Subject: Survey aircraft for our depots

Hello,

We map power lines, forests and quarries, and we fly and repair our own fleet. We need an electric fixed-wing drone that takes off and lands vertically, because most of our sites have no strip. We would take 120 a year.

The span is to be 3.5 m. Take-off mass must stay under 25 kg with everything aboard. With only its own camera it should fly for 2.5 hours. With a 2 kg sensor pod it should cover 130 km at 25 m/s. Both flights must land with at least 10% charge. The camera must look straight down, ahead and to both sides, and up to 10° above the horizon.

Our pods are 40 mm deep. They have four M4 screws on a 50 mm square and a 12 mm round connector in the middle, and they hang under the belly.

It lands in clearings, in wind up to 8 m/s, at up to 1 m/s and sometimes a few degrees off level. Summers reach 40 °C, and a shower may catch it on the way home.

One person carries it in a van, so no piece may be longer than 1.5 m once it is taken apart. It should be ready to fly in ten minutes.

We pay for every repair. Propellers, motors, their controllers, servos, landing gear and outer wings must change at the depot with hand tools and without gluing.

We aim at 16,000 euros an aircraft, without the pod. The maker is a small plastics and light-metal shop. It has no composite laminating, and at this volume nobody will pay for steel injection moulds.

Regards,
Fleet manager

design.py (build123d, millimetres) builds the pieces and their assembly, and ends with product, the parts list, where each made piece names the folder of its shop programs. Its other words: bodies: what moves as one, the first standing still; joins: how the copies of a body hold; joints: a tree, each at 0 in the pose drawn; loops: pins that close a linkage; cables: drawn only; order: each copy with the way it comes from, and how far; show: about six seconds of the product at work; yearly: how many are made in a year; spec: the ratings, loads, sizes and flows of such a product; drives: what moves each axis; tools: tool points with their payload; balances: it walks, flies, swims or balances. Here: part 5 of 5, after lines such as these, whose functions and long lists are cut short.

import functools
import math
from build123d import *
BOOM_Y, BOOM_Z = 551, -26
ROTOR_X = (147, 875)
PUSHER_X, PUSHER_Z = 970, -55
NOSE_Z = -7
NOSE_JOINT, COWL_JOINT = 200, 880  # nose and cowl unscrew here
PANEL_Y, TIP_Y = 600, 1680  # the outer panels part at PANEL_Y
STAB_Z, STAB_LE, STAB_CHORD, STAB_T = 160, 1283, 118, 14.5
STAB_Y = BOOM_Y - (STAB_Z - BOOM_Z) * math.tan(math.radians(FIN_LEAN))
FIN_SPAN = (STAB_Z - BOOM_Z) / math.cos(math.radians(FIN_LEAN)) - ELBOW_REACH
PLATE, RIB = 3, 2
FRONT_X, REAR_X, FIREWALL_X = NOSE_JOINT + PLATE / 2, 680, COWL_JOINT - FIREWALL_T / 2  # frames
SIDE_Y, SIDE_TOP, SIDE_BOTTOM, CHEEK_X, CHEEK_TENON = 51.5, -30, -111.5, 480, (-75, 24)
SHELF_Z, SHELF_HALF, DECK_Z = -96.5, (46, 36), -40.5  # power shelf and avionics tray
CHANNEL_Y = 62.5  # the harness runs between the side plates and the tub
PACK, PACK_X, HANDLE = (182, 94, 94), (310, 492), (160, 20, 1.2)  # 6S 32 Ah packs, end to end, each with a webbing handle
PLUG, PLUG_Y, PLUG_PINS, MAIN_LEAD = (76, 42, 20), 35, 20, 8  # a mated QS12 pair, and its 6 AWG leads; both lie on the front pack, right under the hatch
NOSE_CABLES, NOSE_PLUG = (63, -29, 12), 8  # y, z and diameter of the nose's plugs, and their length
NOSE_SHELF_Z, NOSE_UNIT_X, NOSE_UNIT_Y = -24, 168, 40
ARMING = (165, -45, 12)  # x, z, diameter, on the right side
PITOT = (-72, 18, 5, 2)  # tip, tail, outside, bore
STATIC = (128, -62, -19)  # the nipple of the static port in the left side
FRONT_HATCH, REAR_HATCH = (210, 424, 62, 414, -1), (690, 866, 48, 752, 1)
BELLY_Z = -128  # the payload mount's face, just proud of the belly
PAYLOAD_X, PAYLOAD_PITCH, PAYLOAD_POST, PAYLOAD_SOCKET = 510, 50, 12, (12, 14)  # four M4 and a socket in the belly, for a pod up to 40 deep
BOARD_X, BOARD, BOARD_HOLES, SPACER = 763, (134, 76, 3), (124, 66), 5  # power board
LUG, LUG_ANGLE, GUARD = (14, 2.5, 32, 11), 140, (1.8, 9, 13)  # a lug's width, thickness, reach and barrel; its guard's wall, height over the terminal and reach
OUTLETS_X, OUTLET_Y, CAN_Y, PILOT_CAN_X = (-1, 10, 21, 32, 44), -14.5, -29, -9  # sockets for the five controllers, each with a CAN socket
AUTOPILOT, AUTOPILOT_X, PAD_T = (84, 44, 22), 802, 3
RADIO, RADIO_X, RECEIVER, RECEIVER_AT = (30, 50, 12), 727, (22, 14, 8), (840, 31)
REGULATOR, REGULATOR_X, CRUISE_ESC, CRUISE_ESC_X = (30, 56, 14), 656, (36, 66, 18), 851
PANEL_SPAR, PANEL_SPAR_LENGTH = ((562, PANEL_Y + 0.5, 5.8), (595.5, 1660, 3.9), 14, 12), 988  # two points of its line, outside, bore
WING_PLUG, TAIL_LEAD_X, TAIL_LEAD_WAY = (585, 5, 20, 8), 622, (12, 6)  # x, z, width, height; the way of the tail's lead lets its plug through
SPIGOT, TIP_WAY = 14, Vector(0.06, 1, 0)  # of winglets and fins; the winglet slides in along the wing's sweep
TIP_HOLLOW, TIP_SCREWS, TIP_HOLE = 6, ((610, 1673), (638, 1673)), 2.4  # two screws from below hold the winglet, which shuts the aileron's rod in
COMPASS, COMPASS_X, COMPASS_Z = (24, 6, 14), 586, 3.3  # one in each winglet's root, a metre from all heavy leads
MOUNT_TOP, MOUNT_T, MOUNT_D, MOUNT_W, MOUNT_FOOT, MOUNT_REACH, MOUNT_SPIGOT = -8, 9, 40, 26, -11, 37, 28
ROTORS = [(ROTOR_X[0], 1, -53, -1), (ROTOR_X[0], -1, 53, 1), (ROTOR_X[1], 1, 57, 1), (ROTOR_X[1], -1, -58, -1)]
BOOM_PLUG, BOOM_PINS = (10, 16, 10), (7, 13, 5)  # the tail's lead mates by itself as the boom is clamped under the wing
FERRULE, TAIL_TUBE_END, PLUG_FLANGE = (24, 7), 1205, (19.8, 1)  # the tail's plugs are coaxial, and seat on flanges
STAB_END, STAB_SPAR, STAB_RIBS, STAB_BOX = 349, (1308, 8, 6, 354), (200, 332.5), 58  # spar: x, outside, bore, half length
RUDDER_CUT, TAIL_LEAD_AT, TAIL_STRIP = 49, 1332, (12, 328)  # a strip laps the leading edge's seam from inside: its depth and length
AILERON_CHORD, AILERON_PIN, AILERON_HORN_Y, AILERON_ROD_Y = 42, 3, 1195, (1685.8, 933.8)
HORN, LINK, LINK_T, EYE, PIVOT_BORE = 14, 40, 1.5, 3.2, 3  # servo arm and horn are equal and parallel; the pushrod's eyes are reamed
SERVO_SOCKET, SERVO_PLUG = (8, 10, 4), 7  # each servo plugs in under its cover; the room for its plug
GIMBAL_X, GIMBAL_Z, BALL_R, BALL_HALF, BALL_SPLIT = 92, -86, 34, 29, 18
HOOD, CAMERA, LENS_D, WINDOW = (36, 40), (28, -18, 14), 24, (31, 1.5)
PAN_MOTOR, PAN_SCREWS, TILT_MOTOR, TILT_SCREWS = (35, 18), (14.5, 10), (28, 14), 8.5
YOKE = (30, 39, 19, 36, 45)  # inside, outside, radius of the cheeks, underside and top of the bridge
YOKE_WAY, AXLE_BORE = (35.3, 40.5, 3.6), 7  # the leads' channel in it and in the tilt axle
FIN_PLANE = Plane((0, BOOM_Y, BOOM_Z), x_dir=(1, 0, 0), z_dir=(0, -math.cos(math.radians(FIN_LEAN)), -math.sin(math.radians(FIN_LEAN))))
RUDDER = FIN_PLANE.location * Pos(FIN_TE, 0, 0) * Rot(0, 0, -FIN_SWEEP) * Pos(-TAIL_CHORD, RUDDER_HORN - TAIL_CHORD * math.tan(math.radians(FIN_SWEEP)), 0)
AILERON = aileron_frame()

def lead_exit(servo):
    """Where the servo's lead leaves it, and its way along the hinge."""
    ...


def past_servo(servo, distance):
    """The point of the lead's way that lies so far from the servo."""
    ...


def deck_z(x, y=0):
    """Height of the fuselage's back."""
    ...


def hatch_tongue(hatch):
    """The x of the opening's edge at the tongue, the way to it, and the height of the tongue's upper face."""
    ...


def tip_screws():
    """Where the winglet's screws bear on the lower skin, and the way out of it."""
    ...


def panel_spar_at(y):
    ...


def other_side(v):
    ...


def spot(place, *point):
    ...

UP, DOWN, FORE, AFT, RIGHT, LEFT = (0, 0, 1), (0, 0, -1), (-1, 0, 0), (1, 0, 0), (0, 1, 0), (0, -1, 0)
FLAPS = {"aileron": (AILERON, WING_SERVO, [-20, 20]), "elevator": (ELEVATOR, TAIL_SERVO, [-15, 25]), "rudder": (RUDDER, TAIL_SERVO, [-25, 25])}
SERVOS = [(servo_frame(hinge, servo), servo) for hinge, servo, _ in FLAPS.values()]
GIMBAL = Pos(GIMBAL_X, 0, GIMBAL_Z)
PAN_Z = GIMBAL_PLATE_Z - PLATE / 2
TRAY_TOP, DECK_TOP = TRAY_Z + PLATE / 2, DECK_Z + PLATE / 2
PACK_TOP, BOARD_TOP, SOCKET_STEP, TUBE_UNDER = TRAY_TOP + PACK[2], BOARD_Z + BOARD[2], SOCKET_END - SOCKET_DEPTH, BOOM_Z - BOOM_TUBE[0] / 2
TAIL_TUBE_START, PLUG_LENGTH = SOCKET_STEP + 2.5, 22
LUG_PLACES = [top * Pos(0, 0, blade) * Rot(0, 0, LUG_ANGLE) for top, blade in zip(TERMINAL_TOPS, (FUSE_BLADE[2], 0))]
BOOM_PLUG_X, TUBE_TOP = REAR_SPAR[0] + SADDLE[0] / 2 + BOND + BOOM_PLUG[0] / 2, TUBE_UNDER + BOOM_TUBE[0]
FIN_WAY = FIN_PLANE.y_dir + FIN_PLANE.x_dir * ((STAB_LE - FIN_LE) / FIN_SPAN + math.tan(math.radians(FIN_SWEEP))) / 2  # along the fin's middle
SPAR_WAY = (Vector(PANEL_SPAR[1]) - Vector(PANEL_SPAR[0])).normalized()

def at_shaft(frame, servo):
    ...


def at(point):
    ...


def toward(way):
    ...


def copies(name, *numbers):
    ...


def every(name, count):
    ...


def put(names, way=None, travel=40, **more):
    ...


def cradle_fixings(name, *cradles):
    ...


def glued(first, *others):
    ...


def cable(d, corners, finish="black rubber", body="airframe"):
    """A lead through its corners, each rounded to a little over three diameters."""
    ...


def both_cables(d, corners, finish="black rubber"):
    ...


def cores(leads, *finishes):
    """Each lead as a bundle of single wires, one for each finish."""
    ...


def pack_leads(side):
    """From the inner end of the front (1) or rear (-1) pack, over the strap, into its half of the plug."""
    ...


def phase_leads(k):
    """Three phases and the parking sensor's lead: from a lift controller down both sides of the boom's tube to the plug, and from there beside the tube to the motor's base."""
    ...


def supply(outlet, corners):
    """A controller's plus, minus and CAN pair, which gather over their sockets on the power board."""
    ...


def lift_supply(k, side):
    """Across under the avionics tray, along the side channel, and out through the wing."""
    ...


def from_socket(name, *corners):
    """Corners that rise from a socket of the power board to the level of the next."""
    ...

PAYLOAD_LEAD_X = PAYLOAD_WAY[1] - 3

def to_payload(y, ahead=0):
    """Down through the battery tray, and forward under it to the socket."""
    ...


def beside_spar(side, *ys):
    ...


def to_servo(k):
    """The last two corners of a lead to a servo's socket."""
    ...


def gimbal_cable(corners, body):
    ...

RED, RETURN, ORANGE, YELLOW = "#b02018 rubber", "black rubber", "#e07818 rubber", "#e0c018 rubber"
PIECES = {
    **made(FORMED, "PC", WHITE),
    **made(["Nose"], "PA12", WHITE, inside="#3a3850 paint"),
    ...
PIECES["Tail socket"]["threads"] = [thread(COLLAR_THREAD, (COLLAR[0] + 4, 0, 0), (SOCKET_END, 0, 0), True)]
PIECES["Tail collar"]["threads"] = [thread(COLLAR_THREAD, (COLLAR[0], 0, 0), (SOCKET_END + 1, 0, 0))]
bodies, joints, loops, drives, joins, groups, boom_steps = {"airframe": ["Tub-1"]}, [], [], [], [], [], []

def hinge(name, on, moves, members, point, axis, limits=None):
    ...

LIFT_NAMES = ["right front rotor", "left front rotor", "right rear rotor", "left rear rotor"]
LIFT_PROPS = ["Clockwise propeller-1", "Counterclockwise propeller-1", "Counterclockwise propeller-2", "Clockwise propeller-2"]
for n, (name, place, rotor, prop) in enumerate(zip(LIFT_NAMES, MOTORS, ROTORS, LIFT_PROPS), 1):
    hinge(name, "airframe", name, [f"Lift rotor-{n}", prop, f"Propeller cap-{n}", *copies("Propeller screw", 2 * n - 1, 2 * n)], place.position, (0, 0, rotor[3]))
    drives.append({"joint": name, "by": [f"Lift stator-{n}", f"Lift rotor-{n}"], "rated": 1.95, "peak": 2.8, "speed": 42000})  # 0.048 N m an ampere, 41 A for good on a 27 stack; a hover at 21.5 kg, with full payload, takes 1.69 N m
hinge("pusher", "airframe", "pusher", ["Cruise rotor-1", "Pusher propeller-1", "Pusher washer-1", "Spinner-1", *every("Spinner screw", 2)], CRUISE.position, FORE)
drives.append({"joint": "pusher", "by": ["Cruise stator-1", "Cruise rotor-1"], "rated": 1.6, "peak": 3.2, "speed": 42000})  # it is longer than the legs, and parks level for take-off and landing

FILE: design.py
for n, (Side, seen) in enumerate((("Right", Vector), ("Left", other_side)), 1):
    side, out, aileron_steps = Side.lower(), seen(RIGHT), []
    servo_steps = {}
    for k, (kind, (_, servo, limits)) in enumerate(FLAPS.items()):
        frame, name, m = Plane(SERVOS[k][0]), f"{side} {kind}", 3 * (n - 1) + k + 1
        size, number = ("Wing", n) if k == 0 else ("Tail", 2 * (n - 1) + k)
        case_name, arm, cover = (f"{size} servo{part}-{number}" for part in ("", " arm", " cover"))
        flap = [f"{Side} inner aileron-1", f"{Side} outer aileron-1", f"Aileron dowel-{n}"] if k == 0 else [f"{Side} {kind}-1"]
        bushes = copies("Tail bush", 2 * number - 1, 2 * number) if k else copies("Aileron bush", *range(4 * n - 3, 4 * n + 1))
        for piece, ends in zip(flap, (bushes[i:i + 2] for i in range(0, len(bushes), 2))):
            joins += glued(piece, *ends)
            groups.append({"group": f"bushed {piece[:-2].lower()}", "steps": [put(piece), put(ends[0], seen(-frame.y_dir), 10), put(ends[1], seen(frame.y_dir), 10)]})
        axis, shaft = seen(frame.y_dir) * (3 - 2 * n), at_shaft(*SERVOS[k])
        hinge(name, "airframe", name, [*flap, *bushes, f"Horn-{m}", f"Pivot screw-{2 * m}"], seen(frame.origin), axis, limits)
        hinge(f"{name} servo", "airframe", f"{name} arm", [arm, f"Pivot screw-{2 * m - 1}"], seen(shaft.position), axis)
        hinge(f"{name} rod", f"{name} arm", f"{name} rod", [f"Pushrod-{m}"], seen(spot(shaft, 0, 2, HORN)), axis)
        loops.append({"between": [f"{name} rod", name], "at": at(seen(spot(SERVOS[k][0], 0, 2, HORN))), "axis": toward(axis)})
        drives.append({"joint": name, "by": [case_name, arm], "rated": 0.35 if k == 0 else 0.18, "peak": 1.0 if k == 0 else 0.5, "speed": 400})
        joins += glued(flap[0], f"Horn-{m}") + glued((f"{Side} servo box-1", "Elevator box-1", f"{Side} fin-1")[k], f"Servo socket-{m}")
        socket_way = [list(seen(v)) for v in (frame.y_dir * -lead_exit(servo)[1] * (SERVO_SOCKET[1] + 8), frame.z_dir * 30)]
        groups.append({"group": f"{name} drive", "steps": [put([case_name, arm]), put(cover, seen(frame.z_dir), 25), put(copies("Servo screw", 2 * m - 1, 2 * m), seen(frame.z_dir), 15)]})
        groups.append({"group": f"{name} link", "steps": [put(f"Horn-{m}"), put(f"Pushrod-{m}", seen(frame.y_dir), 10), put(f"Pivot screw-{2 * m}", seen(frame.y_dir), 10)]})
        servo_steps[kind] = [put(f"Servo socket-{m}", path=[[round(v, 3) for v in move] for move in socket_way]), put(f"@{name} drive", seen(frame.z_dir), 30),
                             put(copies("Cover screw", 2 * m - 1, 2 * m), seen(frame.z_dir), 15), put(f"@{name} link", seen(frame.z_dir), 25), put(f"Pivot screw-{2 * m - 1}", seen(frame.y_dir), 10)]
    ribs = [f"{name} rib-{n}" for name in ("Root", "Flare", "Centre", "End")]
    panel_ribs = [f"{name} rib-{n}" for name in ("Panel root", "Joiner", "Inner hinge", "Middle hinge", "Outer hinge")]
    skins, webs, two = [f"{Side} lower skin-1", f"{Side} upper skin-1"], [f"Inner web-{n}", f"Outer web-{n}"], (2 * n - 1, 2 * n)
    joins += [j for rib in ribs for j in glued(rib, "Main spar-1", "Rear spar-1", "Upper shell-1", f"{Side} centre skin-1")]
    joins += glued(f"Side plate-{n}", "Main spar-1", "Rear spar-1", "Front frame-1", "Rear frame-1", "Battery tray-1", f"Cheek-{n}") + glued("Tub-1", f"Cheek-{n}")
    joins += glued(ribs[3], f"Lock block-{n}", f"Wing socket-{n}") + glued(panel_ribs[0], f"Lock tongue-{n}", f"Wing plug-{n}") + glued("Upper shell-1", f"{Side} centre skin-1")
    joins += [j for rib in panel_ribs for j in glued(rib, f"Panel spar-{n}", *skins)] + [j for rib in panel_ribs[:3] for j in glued(rib, f"Main joiner-{n}", f"Rear joiner-{n}")]
    joins += [j for piece in webs for j in glued(piece, *skins)] + glued(*skins) + glued(f"{Side} servo box-1", skins[0], webs[0]) + glued(f"{Side} winglet-1", f"Compass-{n}")
    joins += glued(f"Aileron dowel-{n}", f"{Side} inner aileron-1", f"{Side} outer aileron-1") + glued(f"{Side} panel core-1", *skins, f"Panel spar-{n}", f"Main joiner-{n}", f"Rear joiner-{n}")
    joins += glued(f"{Side} centre core-1", "Upper shell-1", f"{Side} centre skin-1", "Main spar-1", "Rear spar-1", *copies("Controller cradle", *two)) + glued("Tub-1", ribs[0])
    joins += [j for end in ("front", "rear") for j in glued(f"{Side} {end} seam strip-1", "Tub-1", "Upper shell-1")] + glued(f"Side plate-{n}", *copies("Pack rail", *two), f"Side pad-{n}")
    joins += [j for i in two for j in glued(f"Pack rail-{i}", f"Rail pad-{i}")]
    joins += glued("Front frame-1", f"Nose socket-{n}") + glued("Nose-1", f"Nose plug-{n}") + [["Battery-1", f"Battery plug-{n}", "rests"]]  # on a hook-and-loop patch
    joins += glued("Main spar-1", f"Main saddle-{n}") + glued(f"Rear saddle-{n}", "Rear spar-1", f"Boom socket-{n}")
    joins += glued(f"Boom tube-{n}", f"Front mount-{n}", f"Rear mount-{n}", *copies("Boom former", *two), f"Boom stop-{n}", f"Boom plug-{n}", *copies("Short post", *two), f"Long post-{n}", *copies("Motor plug", *two))
    joins += glued(f"Upper boom shell-{n}", *copies("Boom former", *two), f"Tail socket-{n}")
    joins += glued(f"Tail socket-{n}", f"Rear mount-{n}", f"Tail receptacle-{n}")
    joins += glued(f"Tail tube-{n}", f"Tail ferrule-{n}", f"Tail plug-{n}", f"Fin foot-{n}") + glued(f"{Side} fin-1", f"Fin foot-{n}", f"Rudder rod-{n}", "Tail spar-1", "Upper tail skin-1", "Lower tail skin-1")
    joins += [j for piece in (f"Tail rib-{n}", f"Tail hinge rib-{n}", f"Tail web-{n}", f"Tail nose strip-{n}") for j in glued(piece, "Upper tail skin-1", "Lower tail skin-1")]
    joins += glued("Tail spar-1", f"Tail rib-{n}", f"Tail hinge rib-{n}") + glued("Elevator rod-1", f"Tail hinge rib-{n}")
    groups += [
        {"group": f"{side} aileron", "steps": [put(f"@bushed {side} inner aileron"), *[put(name, seen(-Plane(AILERON).y_dir), 20) for name in (f"Aileron dowel-{n}", f"@bushed {side} outer aileron")]]},
        {"group": f"{side} winglet", "steps": [put(f"{Side} winglet-1"), put(f"Compass-{n}", -out)]},
        {"group": f"{side} panel", "steps": [
            put(f"Panel spar-{n}"), put(panel_ribs[0], seen(-SPAR_WAY), 20), put(f"Lock tongue-{n}", out, 40), put(f"Wing plug-{n}", out, 25), *[put(rib, seen(SPAR_WAY), 1000) for rib in panel_ribs[1:]],
            put([f"Main joiner-{n}", f"Rear joiner-{n}"], -out, 380), put(webs, UP), put(f"{Side} servo box-1", DOWN), put(f"{Side} panel core-1", UP), put(skins[0], DOWN), put(skins[1], UP),
            put(f"@{side} aileron", seen(Plane(AILERON).x_dir), 70), put(f"Aileron rod-{n}", seen(-Plane(AILERON).y_dir), 760), put(f"@{side} winglet", seen(TIP_WAY)),
            *[put(f"Winglet screw-{i}", seen(way), 15) for i, (_, way) in zip(two, tip_screws())], *servo_steps["aileron"]]},
        {"group": f"{side} boom", "steps": [
            put(f"Boom tube-{n}"), put([*copies("Boom former", *two), f"Boom stop-{n}", f"Boom plug-{n}"], UP), put(f"Front mount-{n}", FORE, 50), put(f"Rear mount-{n}", AFT, 50), put(f"Tail socket-{n}", AFT, 50),
            put(f"Tail receptacle-{n}", AFT, 100), put([*copies("Short post", *two), f"Long post-{n}"], DOWN), put(f"Upper boom shell-{n}", UP, 60),
            *[put([f"Lift stator-{i}", f"Lift rotor-{i}"], DOWN, 60) for i in (n, n + 2)], put([f"Lift motor screw-{4 * i - k}" for i in (n, n + 2) for k in range(4)], UP)]},
        {"group": f"{side} fin", "steps": [
            put(f"{Side} fin-1"), put(f"@bushed {side} rudder", seen(Plane(RUDDER).x_dir), 70), put(f"Rudder rod-{n}", seen(-Plane(RUDDER).y_dir), 300), *servo_steps["rudder"],
            put(f"Fin foot-{n}", seen(-FIN_WAY)), put(f"Tail tube-{n}", FORE, 100), put(f"Tail collar-{n}", FORE, 100), put(f"Tail ferrule-{n}", FORE, 80), put(f"Tail plug-{n}", FORE)]},
        {"group": f"{side} end rib", "steps": [put(ribs[3]), put(f"Lock block-{n}", -out), put(f"Wing socket-{n}", -out)]},
        *[{"group": f"cradle {i}", "steps": [put(f"Controller cradle-{i}"), put(cradle_fixings("Cradle insert", i), DOWN)]} for i in two],
    ]
    boom_steps.append({
        "ribs": [*[put(rib, out, 560) for rib in ribs[:3]], put([f"Main saddle-{n}", f"Rear saddle-{n}"], out, 90), put(f"Boom socket-{n}", AFT), put(f"@{side} end rib", out, 50)],
        "core": [put(f"{Side} centre core-1", UP, 60), *[put(f"@cradle {i}", path=[list(out * 12), [0, 0, 40]]) for i in two]],
        "strips": [put([f"{Side} {end} seam strip-1" for end in ("front", "rear")], -out, 20)],
        "boom": [put(copies("Lift controller", *two), DOWN), put(cradle_fixings("Controller screw", *two), DOWN),
                 put(f"@{side} boom", DOWN, 80), put(copies("Saddle cap", *two), DOWN), put(copies("Clamp screw", *range(4 * n - 3, 4 * n + 1)), DOWN),
                 put(copies("Motor plug", *two), DOWN), put(f"Lower boom shell-{n}", DOWN, 60), put([*copies("Shell screw", *range(3 * n - 2, 3 * n + 1)), f"Socket screw-{n}"], DOWN, 15)],
        "panel": [put(f"@{side} panel", out, 240), put(f"Lock screw-{n}", DOWN, 30)],
        "stabiliser": [put(f"Tail rib-{n}", out, 180), put(f"Tail hinge rib-{n}", out), put(f"Tail web-{n}", UP), put(f"Tail nose strip-{n}", FORE)],
        "elevator": servo_steps["elevator"]})

for n in (1, 2):
    near, far = (2 * n - 1, 2 * n), (2 * n + 3, 2 * n + 4)
    joins += glued(f"Leg bow-{n}", *copies("Leg pad", *near, *far)) + glued(f"Leg block-{n}", *copies("Leg nut", *near, *far))
    groups += [{"group": f"leg block {n}", "steps": [put(f"Leg block-{n}"), put(copies("Leg nut", *near), AFT, 20), put(copies("Leg nut", *far), FORE, 20)]},
               {"group": f"leg bow {n}", "steps": [put(f"Leg bow-{n}"), put(copies("Leg pad", *near), UP), put(copies("Leg pad", *far), DOWN)]}]

hinge("pan", "airframe", "yoke", ["Yoke-1", "Pan rotor-1", "Slip ring rotor-1", *every("Yoke screw", 2), "Tilt stator-1", *every("Tilt motor screw", 2), "Tilt axle-1", "Axle grommet-1", "Bearing inner ring-1", "Cheek cap-1"], GIMBAL.position, UP)
hinge("tilt", "yoke", "ball", ["Ball-1", "Ball cap-1", "Camera pad-1", *every("Cap screw", 2), "Tilt rotor-1", "Bearing outer ring-1", "Camera-1", "Window-1"], GIMBAL.position, RIGHT, [-90, 20])
drives += [{"joint": "pan", "by": ["Pan stator-1", "Pan rotor-1"], "rated": 0.08, "peak": 0.12, "speed": 100}, {"joint": "tilt", "by": ["Tilt stator-1", "Tilt rotor-1"], "rated": 0.04, "peak": 0.06, "speed": 100}]
joins += [j for frame in ("Front frame-1", "Rear frame-1", "Firewall-1") for j in glued(frame, "Tub-1", "Upper shell-1")]
joins += glued("Upper shell-1", "Tub-1", "Front hatch frame-1", "Rear hatch frame-1") + glued("Battery tray-1", "Front frame-1", "Rear frame-1", *every("Leg block", 2), "Servo regulator-1")
joins += glued("Battery tray-1", "Payload mount-1", *every("Pack stop", 2)) + glued("Pack stop-2", "Pack pad-1") + glued("Payload mount-1", "Payload socket-1") + glued("Avionics tray-1", "Hatch post-1")
joins += glued("Power shelf-1", "Rear frame-1", "Firewall-1") + glued("Avionics tray-1", "Autopilot pad-1", "Radio-1", "Receiver-1") + glued("Autopilot pad-1", "Autopilot-1")
joins += glued("Power board-1", *every("Lug guard", 2)) + glued("Nose-1", "Pitot-1", "Satellite antenna-1", "Airspeed sensor-1", "Gimbal controller-1", "Arming button-1")
joins += glued("Elevator box-1", "Tail bush-9", "Tail spar-1", "Upper tail skin-1", "Lower tail skin-1") + glued("Upper tail skin-1", "Lower tail skin-1")
joins += glued("Gimbal plate-1", "Slip ring-1") + glued("Pan rotor-1", "Slip ring rotor-1") + glued("Yoke-1", "Tilt axle-1", "Cheek cap-1") + glued("Ball-1", "Tilt rotor-1", "Bearing outer ring-1", "Window-1")
joins += glued("Tilt axle-1", "Axle grommet-1") + glued("Ball cap-1", "Camera pad-1")
joins += glued("Front hatch frame-1", "Front hatch seal-1") + glued("Rear hatch frame-1", "Rear hatch seal-1")
joins += glued("Power shelf-1", *every("Board screw", 4))  # as studs, so that the board comes out from above
# The brass inserts are knurled and melted in
joins += [["Tilt axle-1", "Bearing inner ring-1", "press"], ["Front hatch frame-1", "Hatch insert-1", "press"], ["Hatch post-1", "Hatch insert-2", "press"]]
joins += [[host, name, "press"] for host, names in (("Nose-1", every("Nose insert", 4) + every("Damper insert", 4)), ("Cowl-1", every("Cowl insert", 4)),
                                                    ("Payload mount-1", every("Payload insert", 4)), ("Power board-1", every("Board terminal", 3))) for name in names]
joins += [[f"Controller cradle-{i}", name, "press"] for i in range(1, 5) for name in cradle_fixings("Cradle insert", i)]
joins += [[f"Battery strap-{n}", piece, "tie"] for n in (1, 2) for piece in ("Battery-1", "Battery tray-1")]  # closed by hook and loop
joins += [["Controller strap-1", piece, "tie"] for piece in ("Cruise controller-1", "Power shelf-1")]


def steps_of(stage):
    return [step for side in boom_steps for step in side[stage]]


def hatch_step(name, hatch):
    """It is hooked in by its tongue, and swung down."""
    edge, way, _ = hatch_tongue(hatch)
    x = edge + 2 * way
    return put(name, path=[[-6 * way, 0, round(deck_z(x - 6 * way) - deck_z(x), 2) + 0.2], [0, 0, 50]], turn={"at": at((x, 0, deck_z(x) - 3)), "axis": [0, way, 0], "angle": 3})


def pack_step(n):
    """In through the front hatch by its handle, and aft along the tray."""
    return put(f"Battery-{n}", path=[[PACK_X[0] - PACK_X[n - 1], 0, 0], [0, 0, 150]][2 - n:])


ORDER = [
    *groups,
    {"group": "shelf", "steps": [put("Power shelf-1"), put(every("Board screw", 4), DOWN)]},
    {"group": "board", "steps": [put("Power board-1"), put(every("Board terminal", 3), UP), put(every("Lug guard", 2), UP)]},
    {"group": "avionics", "steps": [
        put("Avionics tray-1"), put("Hatch post-1", DOWN, 70), put("Hatch insert-2", UP), put(["Autopilot pad-1", "Radio-1", "Receiver-1"], UP), put("Autopilot-1", UP)]},
    {"group": "payload mount", "steps": [put("Payload mount-1"), put([*every("Payload insert", 4), "Payload socket-1"], DOWN)]},
    {"group": "cruise drive", "steps": [put("Firewall-1"), put(["Cruise stator-1", "Cruise rotor-1"], AFT), put(every("Cruise motor washer", 4), FORE), put(every("Cruise motor screw", 4), FORE)]},
    {"group": "back", "steps": [put("Upper shell-1"), put(["Front hatch frame-1", "Rear hatch frame-1"], DOWN, 80), put("Hatch insert-1", UP), put(["Front hatch seal-1", "Rear hatch seal-1"], UP), *steps_of("strips")]},
    {"group": "cowl", "steps": [put("Cowl-1"), put(every("Cowl insert", 4), FORE)]},
    {"group": "ball", "steps": [put("Ball-1"), put("Window-1", FORE), put(["Tilt stator-1", "Tilt rotor-1"], RIGHT), put(["Bearing inner ring-1", "Bearing outer ring-1"], LEFT)]},
    {"group": "ball cap", "steps": [put("Ball cap-1"), put("Camera pad-1", FORE)]},
    # The tilt axle is pressed in while the ball is empty: an anvil reaches through its open back and bears on the bearing's inner ring
    {"group": "gimbal", "steps": [
        put("Gimbal plate-1"), put(["Pan stator-1", "Pan rotor-1"], DOWN), put(every("Pan motor screw", 4), UP), put(["Slip ring-1", "Slip ring rotor-1"], UP), put("Yoke-1", DOWN), put(every("Yoke screw", 2), DOWN, 70),
        put("@ball", DOWN, 70), put(every("Tilt motor screw", 2), RIGHT), put("Tilt axle-1", LEFT), put("Axle grommet-1", LEFT), put("Cheek cap-1", LEFT),
        put("Camera-1", AFT, 70), put("@ball cap", AFT), put(every("Cap screw", 2), AFT)]},
    {"group": "nose", "steps": [
        put("Nose-1"), put([*every("Nose insert", 4), *every("Nose plug", 2)], AFT), put(every("Damper insert", 4), DOWN, 120), put("Pitot-1", FORE), put("Arming button-1", RIGHT),
        put(["Satellite antenna-1", "Airspeed sensor-1", "Gimbal controller-1"], path=[[0, 0, 2], [70, 0, 0]]), put(every("Damper", 4), DOWN, 120), put("@gimbal", DOWN, 130), put(every("Damper screw", 4), DOWN, 130)]},
    {"group": "tail", "steps": [
        put("Tail spar-1"), put("Elevator box-1", RIGHT, 430), put("Tail bush-9", RIGHT, 10), *steps_of("stabiliser"), put("Lower tail skin-1", DOWN), put("Upper tail skin-1", UP), *[put(f"@bushed {side} elevator", AFT, 70) for side in ("right", "left")],
        put("Elevator rod-1", RIGHT, 700), *steps_of("elevator"), put("@right fin", RIGHT), put("@left fin", LEFT)]},
    put("Battery tray-1"), put("Side plate-1", RIGHT), put("Side plate-2", LEFT), put("Cheek-1", RIGHT), put("Cheek-2", LEFT), put("Front frame-1", FORE), put("Rear frame-1", AFT),
    put("@leg block 1", DOWN), put("@leg block 2", DOWN), put("@payload mount", DOWN), put(every("Pack stop", 2), UP, 130), put("Pack pad-1", FORE, 15),
    put([*copies("Pack rail", 1, 2), "Side pad-1"], LEFT, 15), put([*copies("Pack rail", 3, 4), "Side pad-2"], RIGHT, 15), put(every("Rail pad", 4), DOWN, 15), put(every("Nose socket", 2), FORE), put("Servo regulator-1", UP, 130),
    put("@shelf", AFT), put("@cruise drive", AFT), put(["Main spar-1", "Rear spar-1"], RIGHT, 700), *steps_of("ribs"),
    put("Tub-1", DOWN, 160), put(["Right centre skin-1", "Left centre skin-1"], DOWN, 140), *steps_of("core"), put("@back", UP, 100),
    put("@leg bow 1", DOWN), put("@leg bow 2", DOWN), put(every("Leg strap", 4), DOWN), put(every("Leg screw", 8), DOWN),
    # From here on all that goes inside the fuselage passes through the hatches, and comes out so for service
    put("@nose", FORE), put(every("Nose screw", 4), path=[[30, 0, 0], [0, 0, 150]]), put("@cowl", AFT, 130),
    *[put(copies("Cowl screw", n, n + 2), path=[[-30, 0, 0], [0, y, 0], [0, 0, 130]]) for n, y in ((1, -15), (2, 15))],
    put("Cruise controller-1", path=[[0, 0, 18], [-20, 0, 0], [0, 0, 130]]), put("Controller strap-1", in_place="tied"), put(every("Spacer", 4), UP, 130), put("@board", path=[[0, 0, 15], [0, -2.5, 0], [0, 0, 115]]), put(every("Standoff", 4), UP, 130),
    put("Fuse-1", UP, 130), put(every("Cable lug", 2), path=[[0, 0, 30], [0, -15, 0], [0, 0, 100]]), *[put(every(name, 3), UP, 130) for name in ("Lug washer", "Lug spring washer", "Lug screw")],
    put("@avionics", UP, 90), put(every("Tray screw", 4), UP, 70), *steps_of("boom"),
    *steps_of("panel"), put("@tail", AFT, 100), put(every("Collar screw", 2), DOWN, 15),
    put(LIFT_PROPS, DOWN), put(every("Propeller cap", 4), DOWN), put(every("Propeller screw", 8), DOWN), put("Pusher propeller-1", AFT), put("Pusher washer-1", AFT), put("Spinner-1", AFT), put("Spinner screw-1", DOWN, 15), put("Spinner screw-2", UP, 15),
    pack_step(2), pack_step(1), put(every("Battery strap", 2), in_place="tied"), put(every("Battery plug", 2), UP),
    hatch_step("Front hatch-1", FRONT_HATCH), hatch_step("Rear hatch-1", REAR_HATCH), put(every("Hatch screw", 2), UP),
]

# Rails
#   45.6 V (52.2 V full, 40.8 V at full thrust): two 6S packs in series through their anti-spark plugs (250 A, 400 A peak); plus and minus run as a pair of sleeved 6 AWG leads
#     down the right channel to the power board's terminals. All that the packs give returns through the board's shunts in the minus line, and so is counted.
#   Motor bus, 300 A fuse, bolted on the board under the rear hatch. Motors and controllers turn 85% of what they draw into shaft power: hover at 21.5 kg takes 94 A, transition 162 A,
#     cruise 12.5 A, and all five motors at full thrust 304 A for seconds, which is the fuse's rating and 9.5 C of the packs.
#     It feeds four lift controllers (24 A in hover and 59 A at most; 12 AWG and XT60) and the cruise controller (68 A at most; 10 AWG and XT90); each also has a CAN pair.
#   Avionics feed, 15 A fuse on the board, tapped ahead of the main fuse, so that the aircraft glides on without its motors; each branch has a fuse of its own:
#     12 V, 3 A: gimbal controller, and through the slip ring the camera and the tilt motor (1 A); the payload socket (2 A).
#     5 V, 3 A, twice: the autopilot's two inputs, and from it radio, receiver, satellite antenna, compasses, airspeed sensor and arming button.
#     servo regulator, 5 A fuse, 18 AWG: 7.4 V, 10 A to the autopilot's servo rail, and from there six servos (2 A stalled in the wing, 0.8 A in the tail).
# Drives and sensors
#   lift motors: their controllers in the centre wing, each of which feeds its own fan, by three 14 AWG phases and the parking sensor's lead, through a plug in the boom.   cruise motor: the cruise controller, by the same four leads through the firewall.
#   all five controllers: CAN 1, which is joined and terminated on the power board.
#   aileron servos: autopilot outputs 1 and 2, through the wing plugs.   elevator and rudder servos: outputs 3 to 6, through the plugs on the booms and those inside the collars. Each servo has a socket under its cover.
#   pan and tilt motors with their encoders: gimbal controller.   satellite antenna, airspeed sensor, both compasses and the payload socket: CAN 2; the sensor has a hose from the pitot and one from the static port.
#   battery current and voltage: the autopilot's two analog inputs, in the sleeve of its first supply.   All that runs to the nose passes its two plugs.
#   The arming button and the radio's motor stop cut all five motors at their controllers; the battery plugs cut the supply.
PLUG_X, PLUG_Z, PILOT_Z, HARNESS_Z = PACK_X[0] - PLUG[0] / 2, PACK_TOP + PLUG[2] / 2, DECK_TOP + PAD_T, DECK_Z - 6.5
PILOT_SIDE, CHANNEL, OUTER, UNIT_Z = AUTOPILOT[1] / 2, CHANNEL_Y - 2, CHANNEL_Y + 2.5, NOSE_SHELF_Z + 5
INNER_PIN, OUTER_PIN, MAINS_Y, MAINS_Z = PLUG_Y - PLUG_PINS / 2, PLUG_Y + PLUG_PINS / 2, (SIDE_Y + 7, CHANNEL_Y - 0.7), (-70.5, -62.4)
NOSE_ENDS, (NOSE_Y, NOSE_LEAD_Z, _) = (NOSE_JOINT - NOSE_PLUG, NOSE_JOINT + NOSE_PLUG), NOSE_CABLES
LUG_ENDS = [spot(place, LUG[2], 0, LUG[3] / 2 + 0.5) for place in LUG_PLACES]
TO_LUGS = [[(340, MAINS_Y[0], z), (400, MAINS_Y[1], z), (end.X + (MAINS_Y[1] - end.Y) / math.tan(math.radians(LUG_ANGLE)), MAINS_Y[1], z), end] for end, z in zip(LUG_ENDS, MAINS_Z)]
CABLES = [
    *pack_leads(1), *pack_leads(-1), cable(MAIN_LEAD, [(PLUG_X, INNER_PIN, PLUG_Z), (PLUG_X - 25, INNER_PIN, PLUG_Z), (PLUG_X - 25, -INNER_PIN, PLUG_Z), (PLUG_X, -INNER_PIN, PLUG_Z)]),
    cable(MAIN_LEAD, [(PLUG_X, OUTER_PIN, PLUG_Z), (PLUG_X - 8, OUTER_PIN, PLUG_Z), (245, MAINS_Y[0], PLUG_Z), (213, MAINS_Y[0], PLUG_Z), (213, MAINS_Y[0], MAINS_Z[0]), *TO_LUGS[0]], RED),
    cable(MAIN_LEAD, [(PLUG_X, -OUTER_PIN, PLUG_Z), (236, -OUTER_PIN, PLUG_Z), (236, MAINS_Y[0], PLUG_Z), (236, MAINS_Y[0], MAINS_Z[1]), *TO_LUGS[1]]),
    *[wire for k in (0, 1) for side in (1, -1) for wire in lift_supply(k, side)], *phase_leads(0), *phase_leads(1),
    *supply(4, [(CRUISE_ESC_X - 6, OUTLET_Y, HARNESS_Z), (CRUISE_ESC_X - 6, OUTLET_Y, SHELF_Z + PLATE / 2 + CRUISE_ESC[2])]),
    *[cable(3, [(CRUISE_ESC_X + CRUISE_ESC[0] / 2, y, PUSHER_Z - 31.5), (COWL_JOINT + 4, y, PUSHER_Z - 31.5), (COWL_JOINT + 4, y, PUSHER_Z - math.sqrt(22 ** 2 - y ** 2))]) for y in (-5.4, -1.8, 1.8, 5.4)],
    *cores([cable(5, from_socket("regulator", (REAR_X + 24, -22, -62), (REGULATOR_X + 6, 10, -62), (REGULATOR_X + 6, 10, TRAY_TOP + REGULATOR[2]))),
            cable(4, [(REGULATOR_X - 4, -10, TRAY_TOP + REGULATOR[2]), (REGULATOR_X - 4, -10, PILOT_Z + 16), (AUTOPILOT_X - AUTOPILOT[0] / 2, -10, PILOT_Z + 16)])], RED, RETURN),
    *[cable(3, [*start, (x, -32, start[-1][2]), (x, -32, PILOT_Z + 10), (x, -PILOT_SIDE, PILOT_Z + 10)], ORANGE) for start, x in (
        (from_socket("pilot 1", (BOARD_X - 24, -28, -58)), AUTOPILOT_X - 34), (from_socket("pilot 2", (BOARD_X - 36, -30, -54)), AUTOPILOT_X - 38))],
    cable(3, [(BOARD_X + PILOT_CAN_X, CAN_Y, BOARD_TOP), (BOARD_X + PILOT_CAN_X, CAN_Y, -70), (AUTOPILOT_X - 21, -32, -60), (AUTOPILOT_X - 21, -32, PILOT_Z + 10), (AUTOPILOT_X - 21, -PILOT_SIDE, PILOT_Z + 10)], ORANGE),
    cable(3, from_socket("payload", (REAR_X - 10, 24, -68), (PAYLOAD_LEAD_X, -1, -68), *to_payload(-1)), RED),
    cable(2, [(AUTOPILOT_X - AUTOPILOT[0] / 2, 17, PILOT_Z + 16), (REAR_X - 40, 17, PILOT_Z + 16), (PAYLOAD_LEAD_X - 4, 1.5, -60), *to_payload(1.5, -4)], ORANGE),
    cable(3, [(RADIO_X + RADIO[0] / 2, 10, PILOT_Z + 3), (AUTOPILOT_X - AUTOPILOT[0] / 2, 10, PILOT_Z + 3)], ORANGE),
    cable(2, [(RECEIVER_AT[0], 30, DECK_TOP + RECEIVER[2]), (RECEIVER_AT[0], 30, PILOT_Z + 13), (RECEIVER_AT[0], PILOT_SIDE, PILOT_Z + 13)], ORANGE),
    *[lead for dx, x, z, leads in ((-4, WING_PLUG[0] + 3, -41, lambda c: cores(both_cables(3, c), RED, RETURN, ORANGE)), (-8, WING_PLUG[0] - 2, -37.5, lambda c: both_cables(2, c, ORANGE))) for lead in leads(
        [(AUTOPILOT_X + dx, PILOT_SIDE, -32), (AUTOPILOT_X + dx, CHANNEL - 1, -32), (REAR_X + 30, CHANNEL - 1, z), (x, CHANNEL - 1, z), (x, 57, 8.2), (x, PANEL_Y - 50, 8.2), (x, PANEL_Y - 24, WING_PLUG[1]), (x, PANEL_Y - 12.1, WING_PLUG[1])])],
    *cores(both_cables(3, [(WING_PLUG[0] + 3, PANEL_Y + 12.1, WING_PLUG[1]), (WING_PLUG[0] + 3, PANEL_Y + 26, WING_PLUG[1]), *beside_spar(1, PANEL_Y + 66, AILERON_HORN_Y - 80), *to_servo(0)]), RED, RETURN, ORANGE),
    *both_cables(2, [(WING_PLUG[0] - 5, PANEL_Y + 12.1, WING_PLUG[1]), (WING_PLUG[0] - 5, PANEL_Y + 20, WING_PLUG[1]), (PANEL_SPAR[0][0] + 11, PANEL_Y + 40, -3), (PANEL_SPAR[0][0] - 7, PANEL_Y + 56, -3),
                     *beside_spar(-1, PANEL_Y + 85, TIP_Y - 30), (COMPASS_X, TIP_Y + TIP_HOLLOW - COMPASS[2], COMPASS_Z)], ORANGE),
    *[lead for frame, servo in SERVOS for lead in cores(both_cables(2, [spot(frame, *past_servo(servo, far)) for far in (SERVO_PLUG, 0)]), RED, RETURN, ORANGE)],
    *cores(both_cables(3, [(AUTOPILOT_X - 12, PILOT_SIDE, -29), (AUTOPILOT_X - 12, CHANNEL - 1, -29), (REAR_X + 30, CHANNEL - 1, -34), (TAIL_LEAD_X, CHANNEL - 1, -34), (TAIL_LEAD_X, 57, 3.5), (TAIL_LEAD_X, BOOM_Y - 25, 3.5),
                           (BOOM_PLUG_X + 1, BOOM_Y - BOOM_PLUG[1] / 2, 1.5)]), RED, RETURN, ORANGE, YELLOW),
    *cores(both_cables(3, [(BOOM_PLUG_X + BOOM_PLUG[0] / 2, BOOM_Y, -12), (TAIL_LEAD_X + 18, BOOM_Y, -14.2), (ROTOR_X[1] - 62, BOOM_Y, -14.2), (ROTOR_X[1] - 44, BOOM_Y, MOUNT_TOP + 0.1), (ROTOR_X[1] + 24, BOOM_Y, MOUNT_TOP + 0.1), (ROTOR_X[1] + 39, BOOM_Y, -24),
                           (SOCKET_STEP - PLUG_LENGTH, BOOM_Y, BOOM_Z)]), RED, RETURN, ORANGE, YELLOW),
    *cores(both_cables(2, [spot(FIN_PLANE.location, *c) for c in ((TAIL_TUBE_START + PLUG_LENGTH, 0, 1.5), (TAIL_TUBE_END + 25, 0, 1.5), (TAIL_TUBE_END + 25, 28, 1.5))] + to_servo(2)), RED, RETURN, YELLOW),
    *cores(both_cables(2, [*[spot(FIN_PLANE.location, *c) for c in ((TAIL_TUBE_START + PLUG_LENGTH, 0, -1.5), (TAIL_TUBE_END + 12, 0, -1.5), (TAIL_TUBE_END + 12, 30, -1.5))], spot(RUDDER, -62, -42, 0), spot(RUDDER, -62, 22, 0),
                     spot(FIN_PLANE.location, TAIL_LEAD_AT, FIN_SPAN - 16, 0), (TAIL_LEAD_AT, STAB_Y, STAB_Z), (TAIL_LEAD_AT, STAB_RIBS[0] - 20, STAB_Z), *to_servo(1)]), RED, RETURN, ORANGE),
    cable(4, [(PITOT[1], 0, NOSE_Z), (38, 0, NOSE_Z), (54, -15, NOSE_Z), (132, -15, NOSE_Z), (142, 5 - NOSE_UNIT_Y, UNIT_Z), (NOSE_UNIT_X - 12, 5 - NOSE_UNIT_Y, UNIT_Z)], "clear"),
    cable(4, [STATIC, (STATIC[0], -5 - NOSE_UNIT_Y, UNIT_Z), (NOSE_UNIT_X - 12, -5 - NOSE_UNIT_Y, UNIT_Z)], "clear"),
    cable(2, [(NOSE_UNIT_X, -24, UNIT_Z), (NOSE_UNIT_X, 10 - NOSE_UNIT_Y, UNIT_Z)], ORANGE),
    *[cable(3, [(NOSE_UNIT_X + dx, side * (NOSE_UNIT_Y + 10), UNIT_Z), (NOSE_UNIT_X + dx, side * y, UNIT_Z), (NOSE_ENDS[0] - 6, side * y, NOSE_LEAD_Z + 1), (NOSE_ENDS[0], side * y, NOSE_LEAD_Z + 1)], finish)
      for dx, side, y, finish in ((-2, -1, NOSE_Y, ORANGE), (-6, 1, NOSE_Y + 2, RETURN), (-2, 1, NOSE_Y - 2, RED))],
    cable(2, [(ARMING[0], 58, ARMING[1]), (ARMING[0], 48, ARMING[1]), (ARMING[0] + 13, 48, ARMING[1] + 7), (NOSE_ENDS[0] - 9, NOSE_Y, NOSE_LEAD_Z - 3), (NOSE_ENDS[0], NOSE_Y, NOSE_LEAD_Z - 3)], ORANGE),
    *[cable(d, [(NOSE_ENDS[1], side * (NOSE_Y + 2), NOSE_LEAD_Z + dz), (NOSE_ENDS[1] + 10, side * (NOSE_Y + 2), NOSE_LEAD_Z + dz), (260, side * OUTER, z), (REAR_X - 30, side * OUTER, z), (REAR_X + 8, side * (OUTER - 1), z), *rest], finish)
      for d, side, dz, z, rest, finish in (
        (3, -1, 0, -27, [(AUTOPILOT_X - 16, -OUTER, -22), (AUTOPILOT_X - 16, -PILOT_SIDE, -22)], ORANGE),
        (2, 1, 3, -23, [(AUTOPILOT_X - 22, OUTER - 1, -22), (AUTOPILOT_X - 22, PILOT_SIDE, -22)], ORANGE),
        (3, 1, 0, -27, [(RADIO_X, OUTER - 1, -27), (RADIO_X, RADIO[1] / 2, DECK_TOP + 6)], RETURN),
        (3, 1, -3, -31, from_socket("gimbal", (REAR_X + 46, 50, -54), (REAR_X + 30, OUTER - 1, -31))[::-1], RED))],
    cable(3, [(GIMBAL_X, 0, PAN_Z + 19), (GIMBAL_X, 0, 7), (138, 0, 7), (NOSE_UNIT_X, NOSE_UNIT_Y, 5), (NOSE_UNIT_X, NOSE_UNIT_Y, NOSE_SHELF_Z + 10)]),
    cable(2, [(GIMBAL_X + PAN_MOTOR[0] / 2, 0, PAN_Z - 3), (134, 0, PAN_Z - 3), (134, 8, -12), (142, 32, -14), (NOSE_UNIT_X - 18, NOSE_UNIT_Y - 4, UNIT_Z)]),
    *cores([gimbal_cable([(0, 1, YOKE[4] + 1.8), (0, 1, YOKE_WAY[1]), (0, YOKE_WAY[0] - 6, YOKE_WAY[1]), (0, YOKE_WAY[0], YOKE_WAY[1] - 6), (0, YOKE_WAY[0], 2), (0, YOKE[0], -1)], "yoke")], RED, RETURN, YELLOW, ORANGE),
    gimbal_cable([(0, -1, YOKE[4] + 1.8), (0, -1, YOKE_WAY[1]), (0, 6 - YOKE_WAY[0], YOKE_WAY[1]), (0, -YOKE_WAY[0], YOKE_WAY[1] - 6), (0, -YOKE_WAY[0], 0), (0, -26, 0)], "yoke"),
]
CABLES[-1]["through"].append(["ball", at(spot(GIMBAL, 0, -CAMERA[0] / 2, 0)), list(RIGHT)])

# Full thrust of a rotor; 3 g at 21.5 kg on an outer panel; a touchdown at 1 m/s on the packs and on the payload; the tail's trim at 35 m/s
LOADS = [{"on": "Front mount-1", "newtons": 95, "way": list(UP)}, {"on": "Rear mount-1", "newtons": 95, "way": list(UP)},
         {"on": "Panel spar-1", "newtons": 170, "way": list(UP), "at": at(panel_spar_at(1100))}, {"on": "Battery tray-1", "newtons": 730, "way": list(DOWN)},
         {"on": "Payload mount-1", "newtons": 210, "way": list(DOWN)}, {"on": "Tail spar-1", "newtons": 55, "way": list(DOWN)}]

FLAP_NAMES = [f"{side} {kind}" for kind in FLAPS for side in ("right", "left")]
product = {
    "name": "VTOL fixed-wing survey drone, 3.5 m span",
    "yearly": 120,
    "pieces": PIECES, "bodies": bodies, "joins": joins, "joints": joints, "loops": loops, "drives": drives, "cables": CABLES, "order": ORDER,
    "tools": [{"on": "Payload mount-1", "at": at((PAYLOAD_X, 0, BELLY_Z)), "payload_kg": 2}],
    "balances": True,
    "show": [
        {"move": {**dict(zip(FLAP_NAMES, (20, -20, 25, 25, 25, -25))), "pan": 50, "tilt": -35}, "seconds": 1},  # the check before flight
        {"move": {**dict(zip(FLAP_NAMES, (-20, 20, -15, -15, -25, 25))), "pan": -50}, "seconds": 1},
        {"move": {**dict.fromkeys(FLAP_NAMES, 0), **dict.fromkeys(LIFT_NAMES, 1440), "pan": 0, "tilt": 0}, "seconds": 1.5, "steady": True},  # hover
        {"move": {**{name: 2520 - rotor[2] * rotor[3] for name, rotor in zip(LIFT_NAMES, ROTORS)}, "pusher": 1080, "tilt": -45}, "seconds": 1.5, "steady": True},  # transition; the rotors park along the booms
        {"move": {"pusher": 2520, "pan": 180, "tilt": -90, "right aileron": 10, "left aileron": -10}, "seconds": 1.5, "steady": True},  # survey
    ],
    # Vertical take-off, transition and landing take 4 of the packs' 32 Ah, and the avionics 1 A throughout. The 2.5 hours are the longest flight: no pod, 21 m/s, 9.5 A in all, 13% left.
    # With the 2 kg pod at 25 m/s it draws 13.5 A, and flies 1.6 hours or 145 km with 20% left
    "spec": {"grams": 17000, "size": [1473, 3500, None], "volts": 45.6, "watts": 520, "run_hours": 2.5, "loads": LOADS},
}
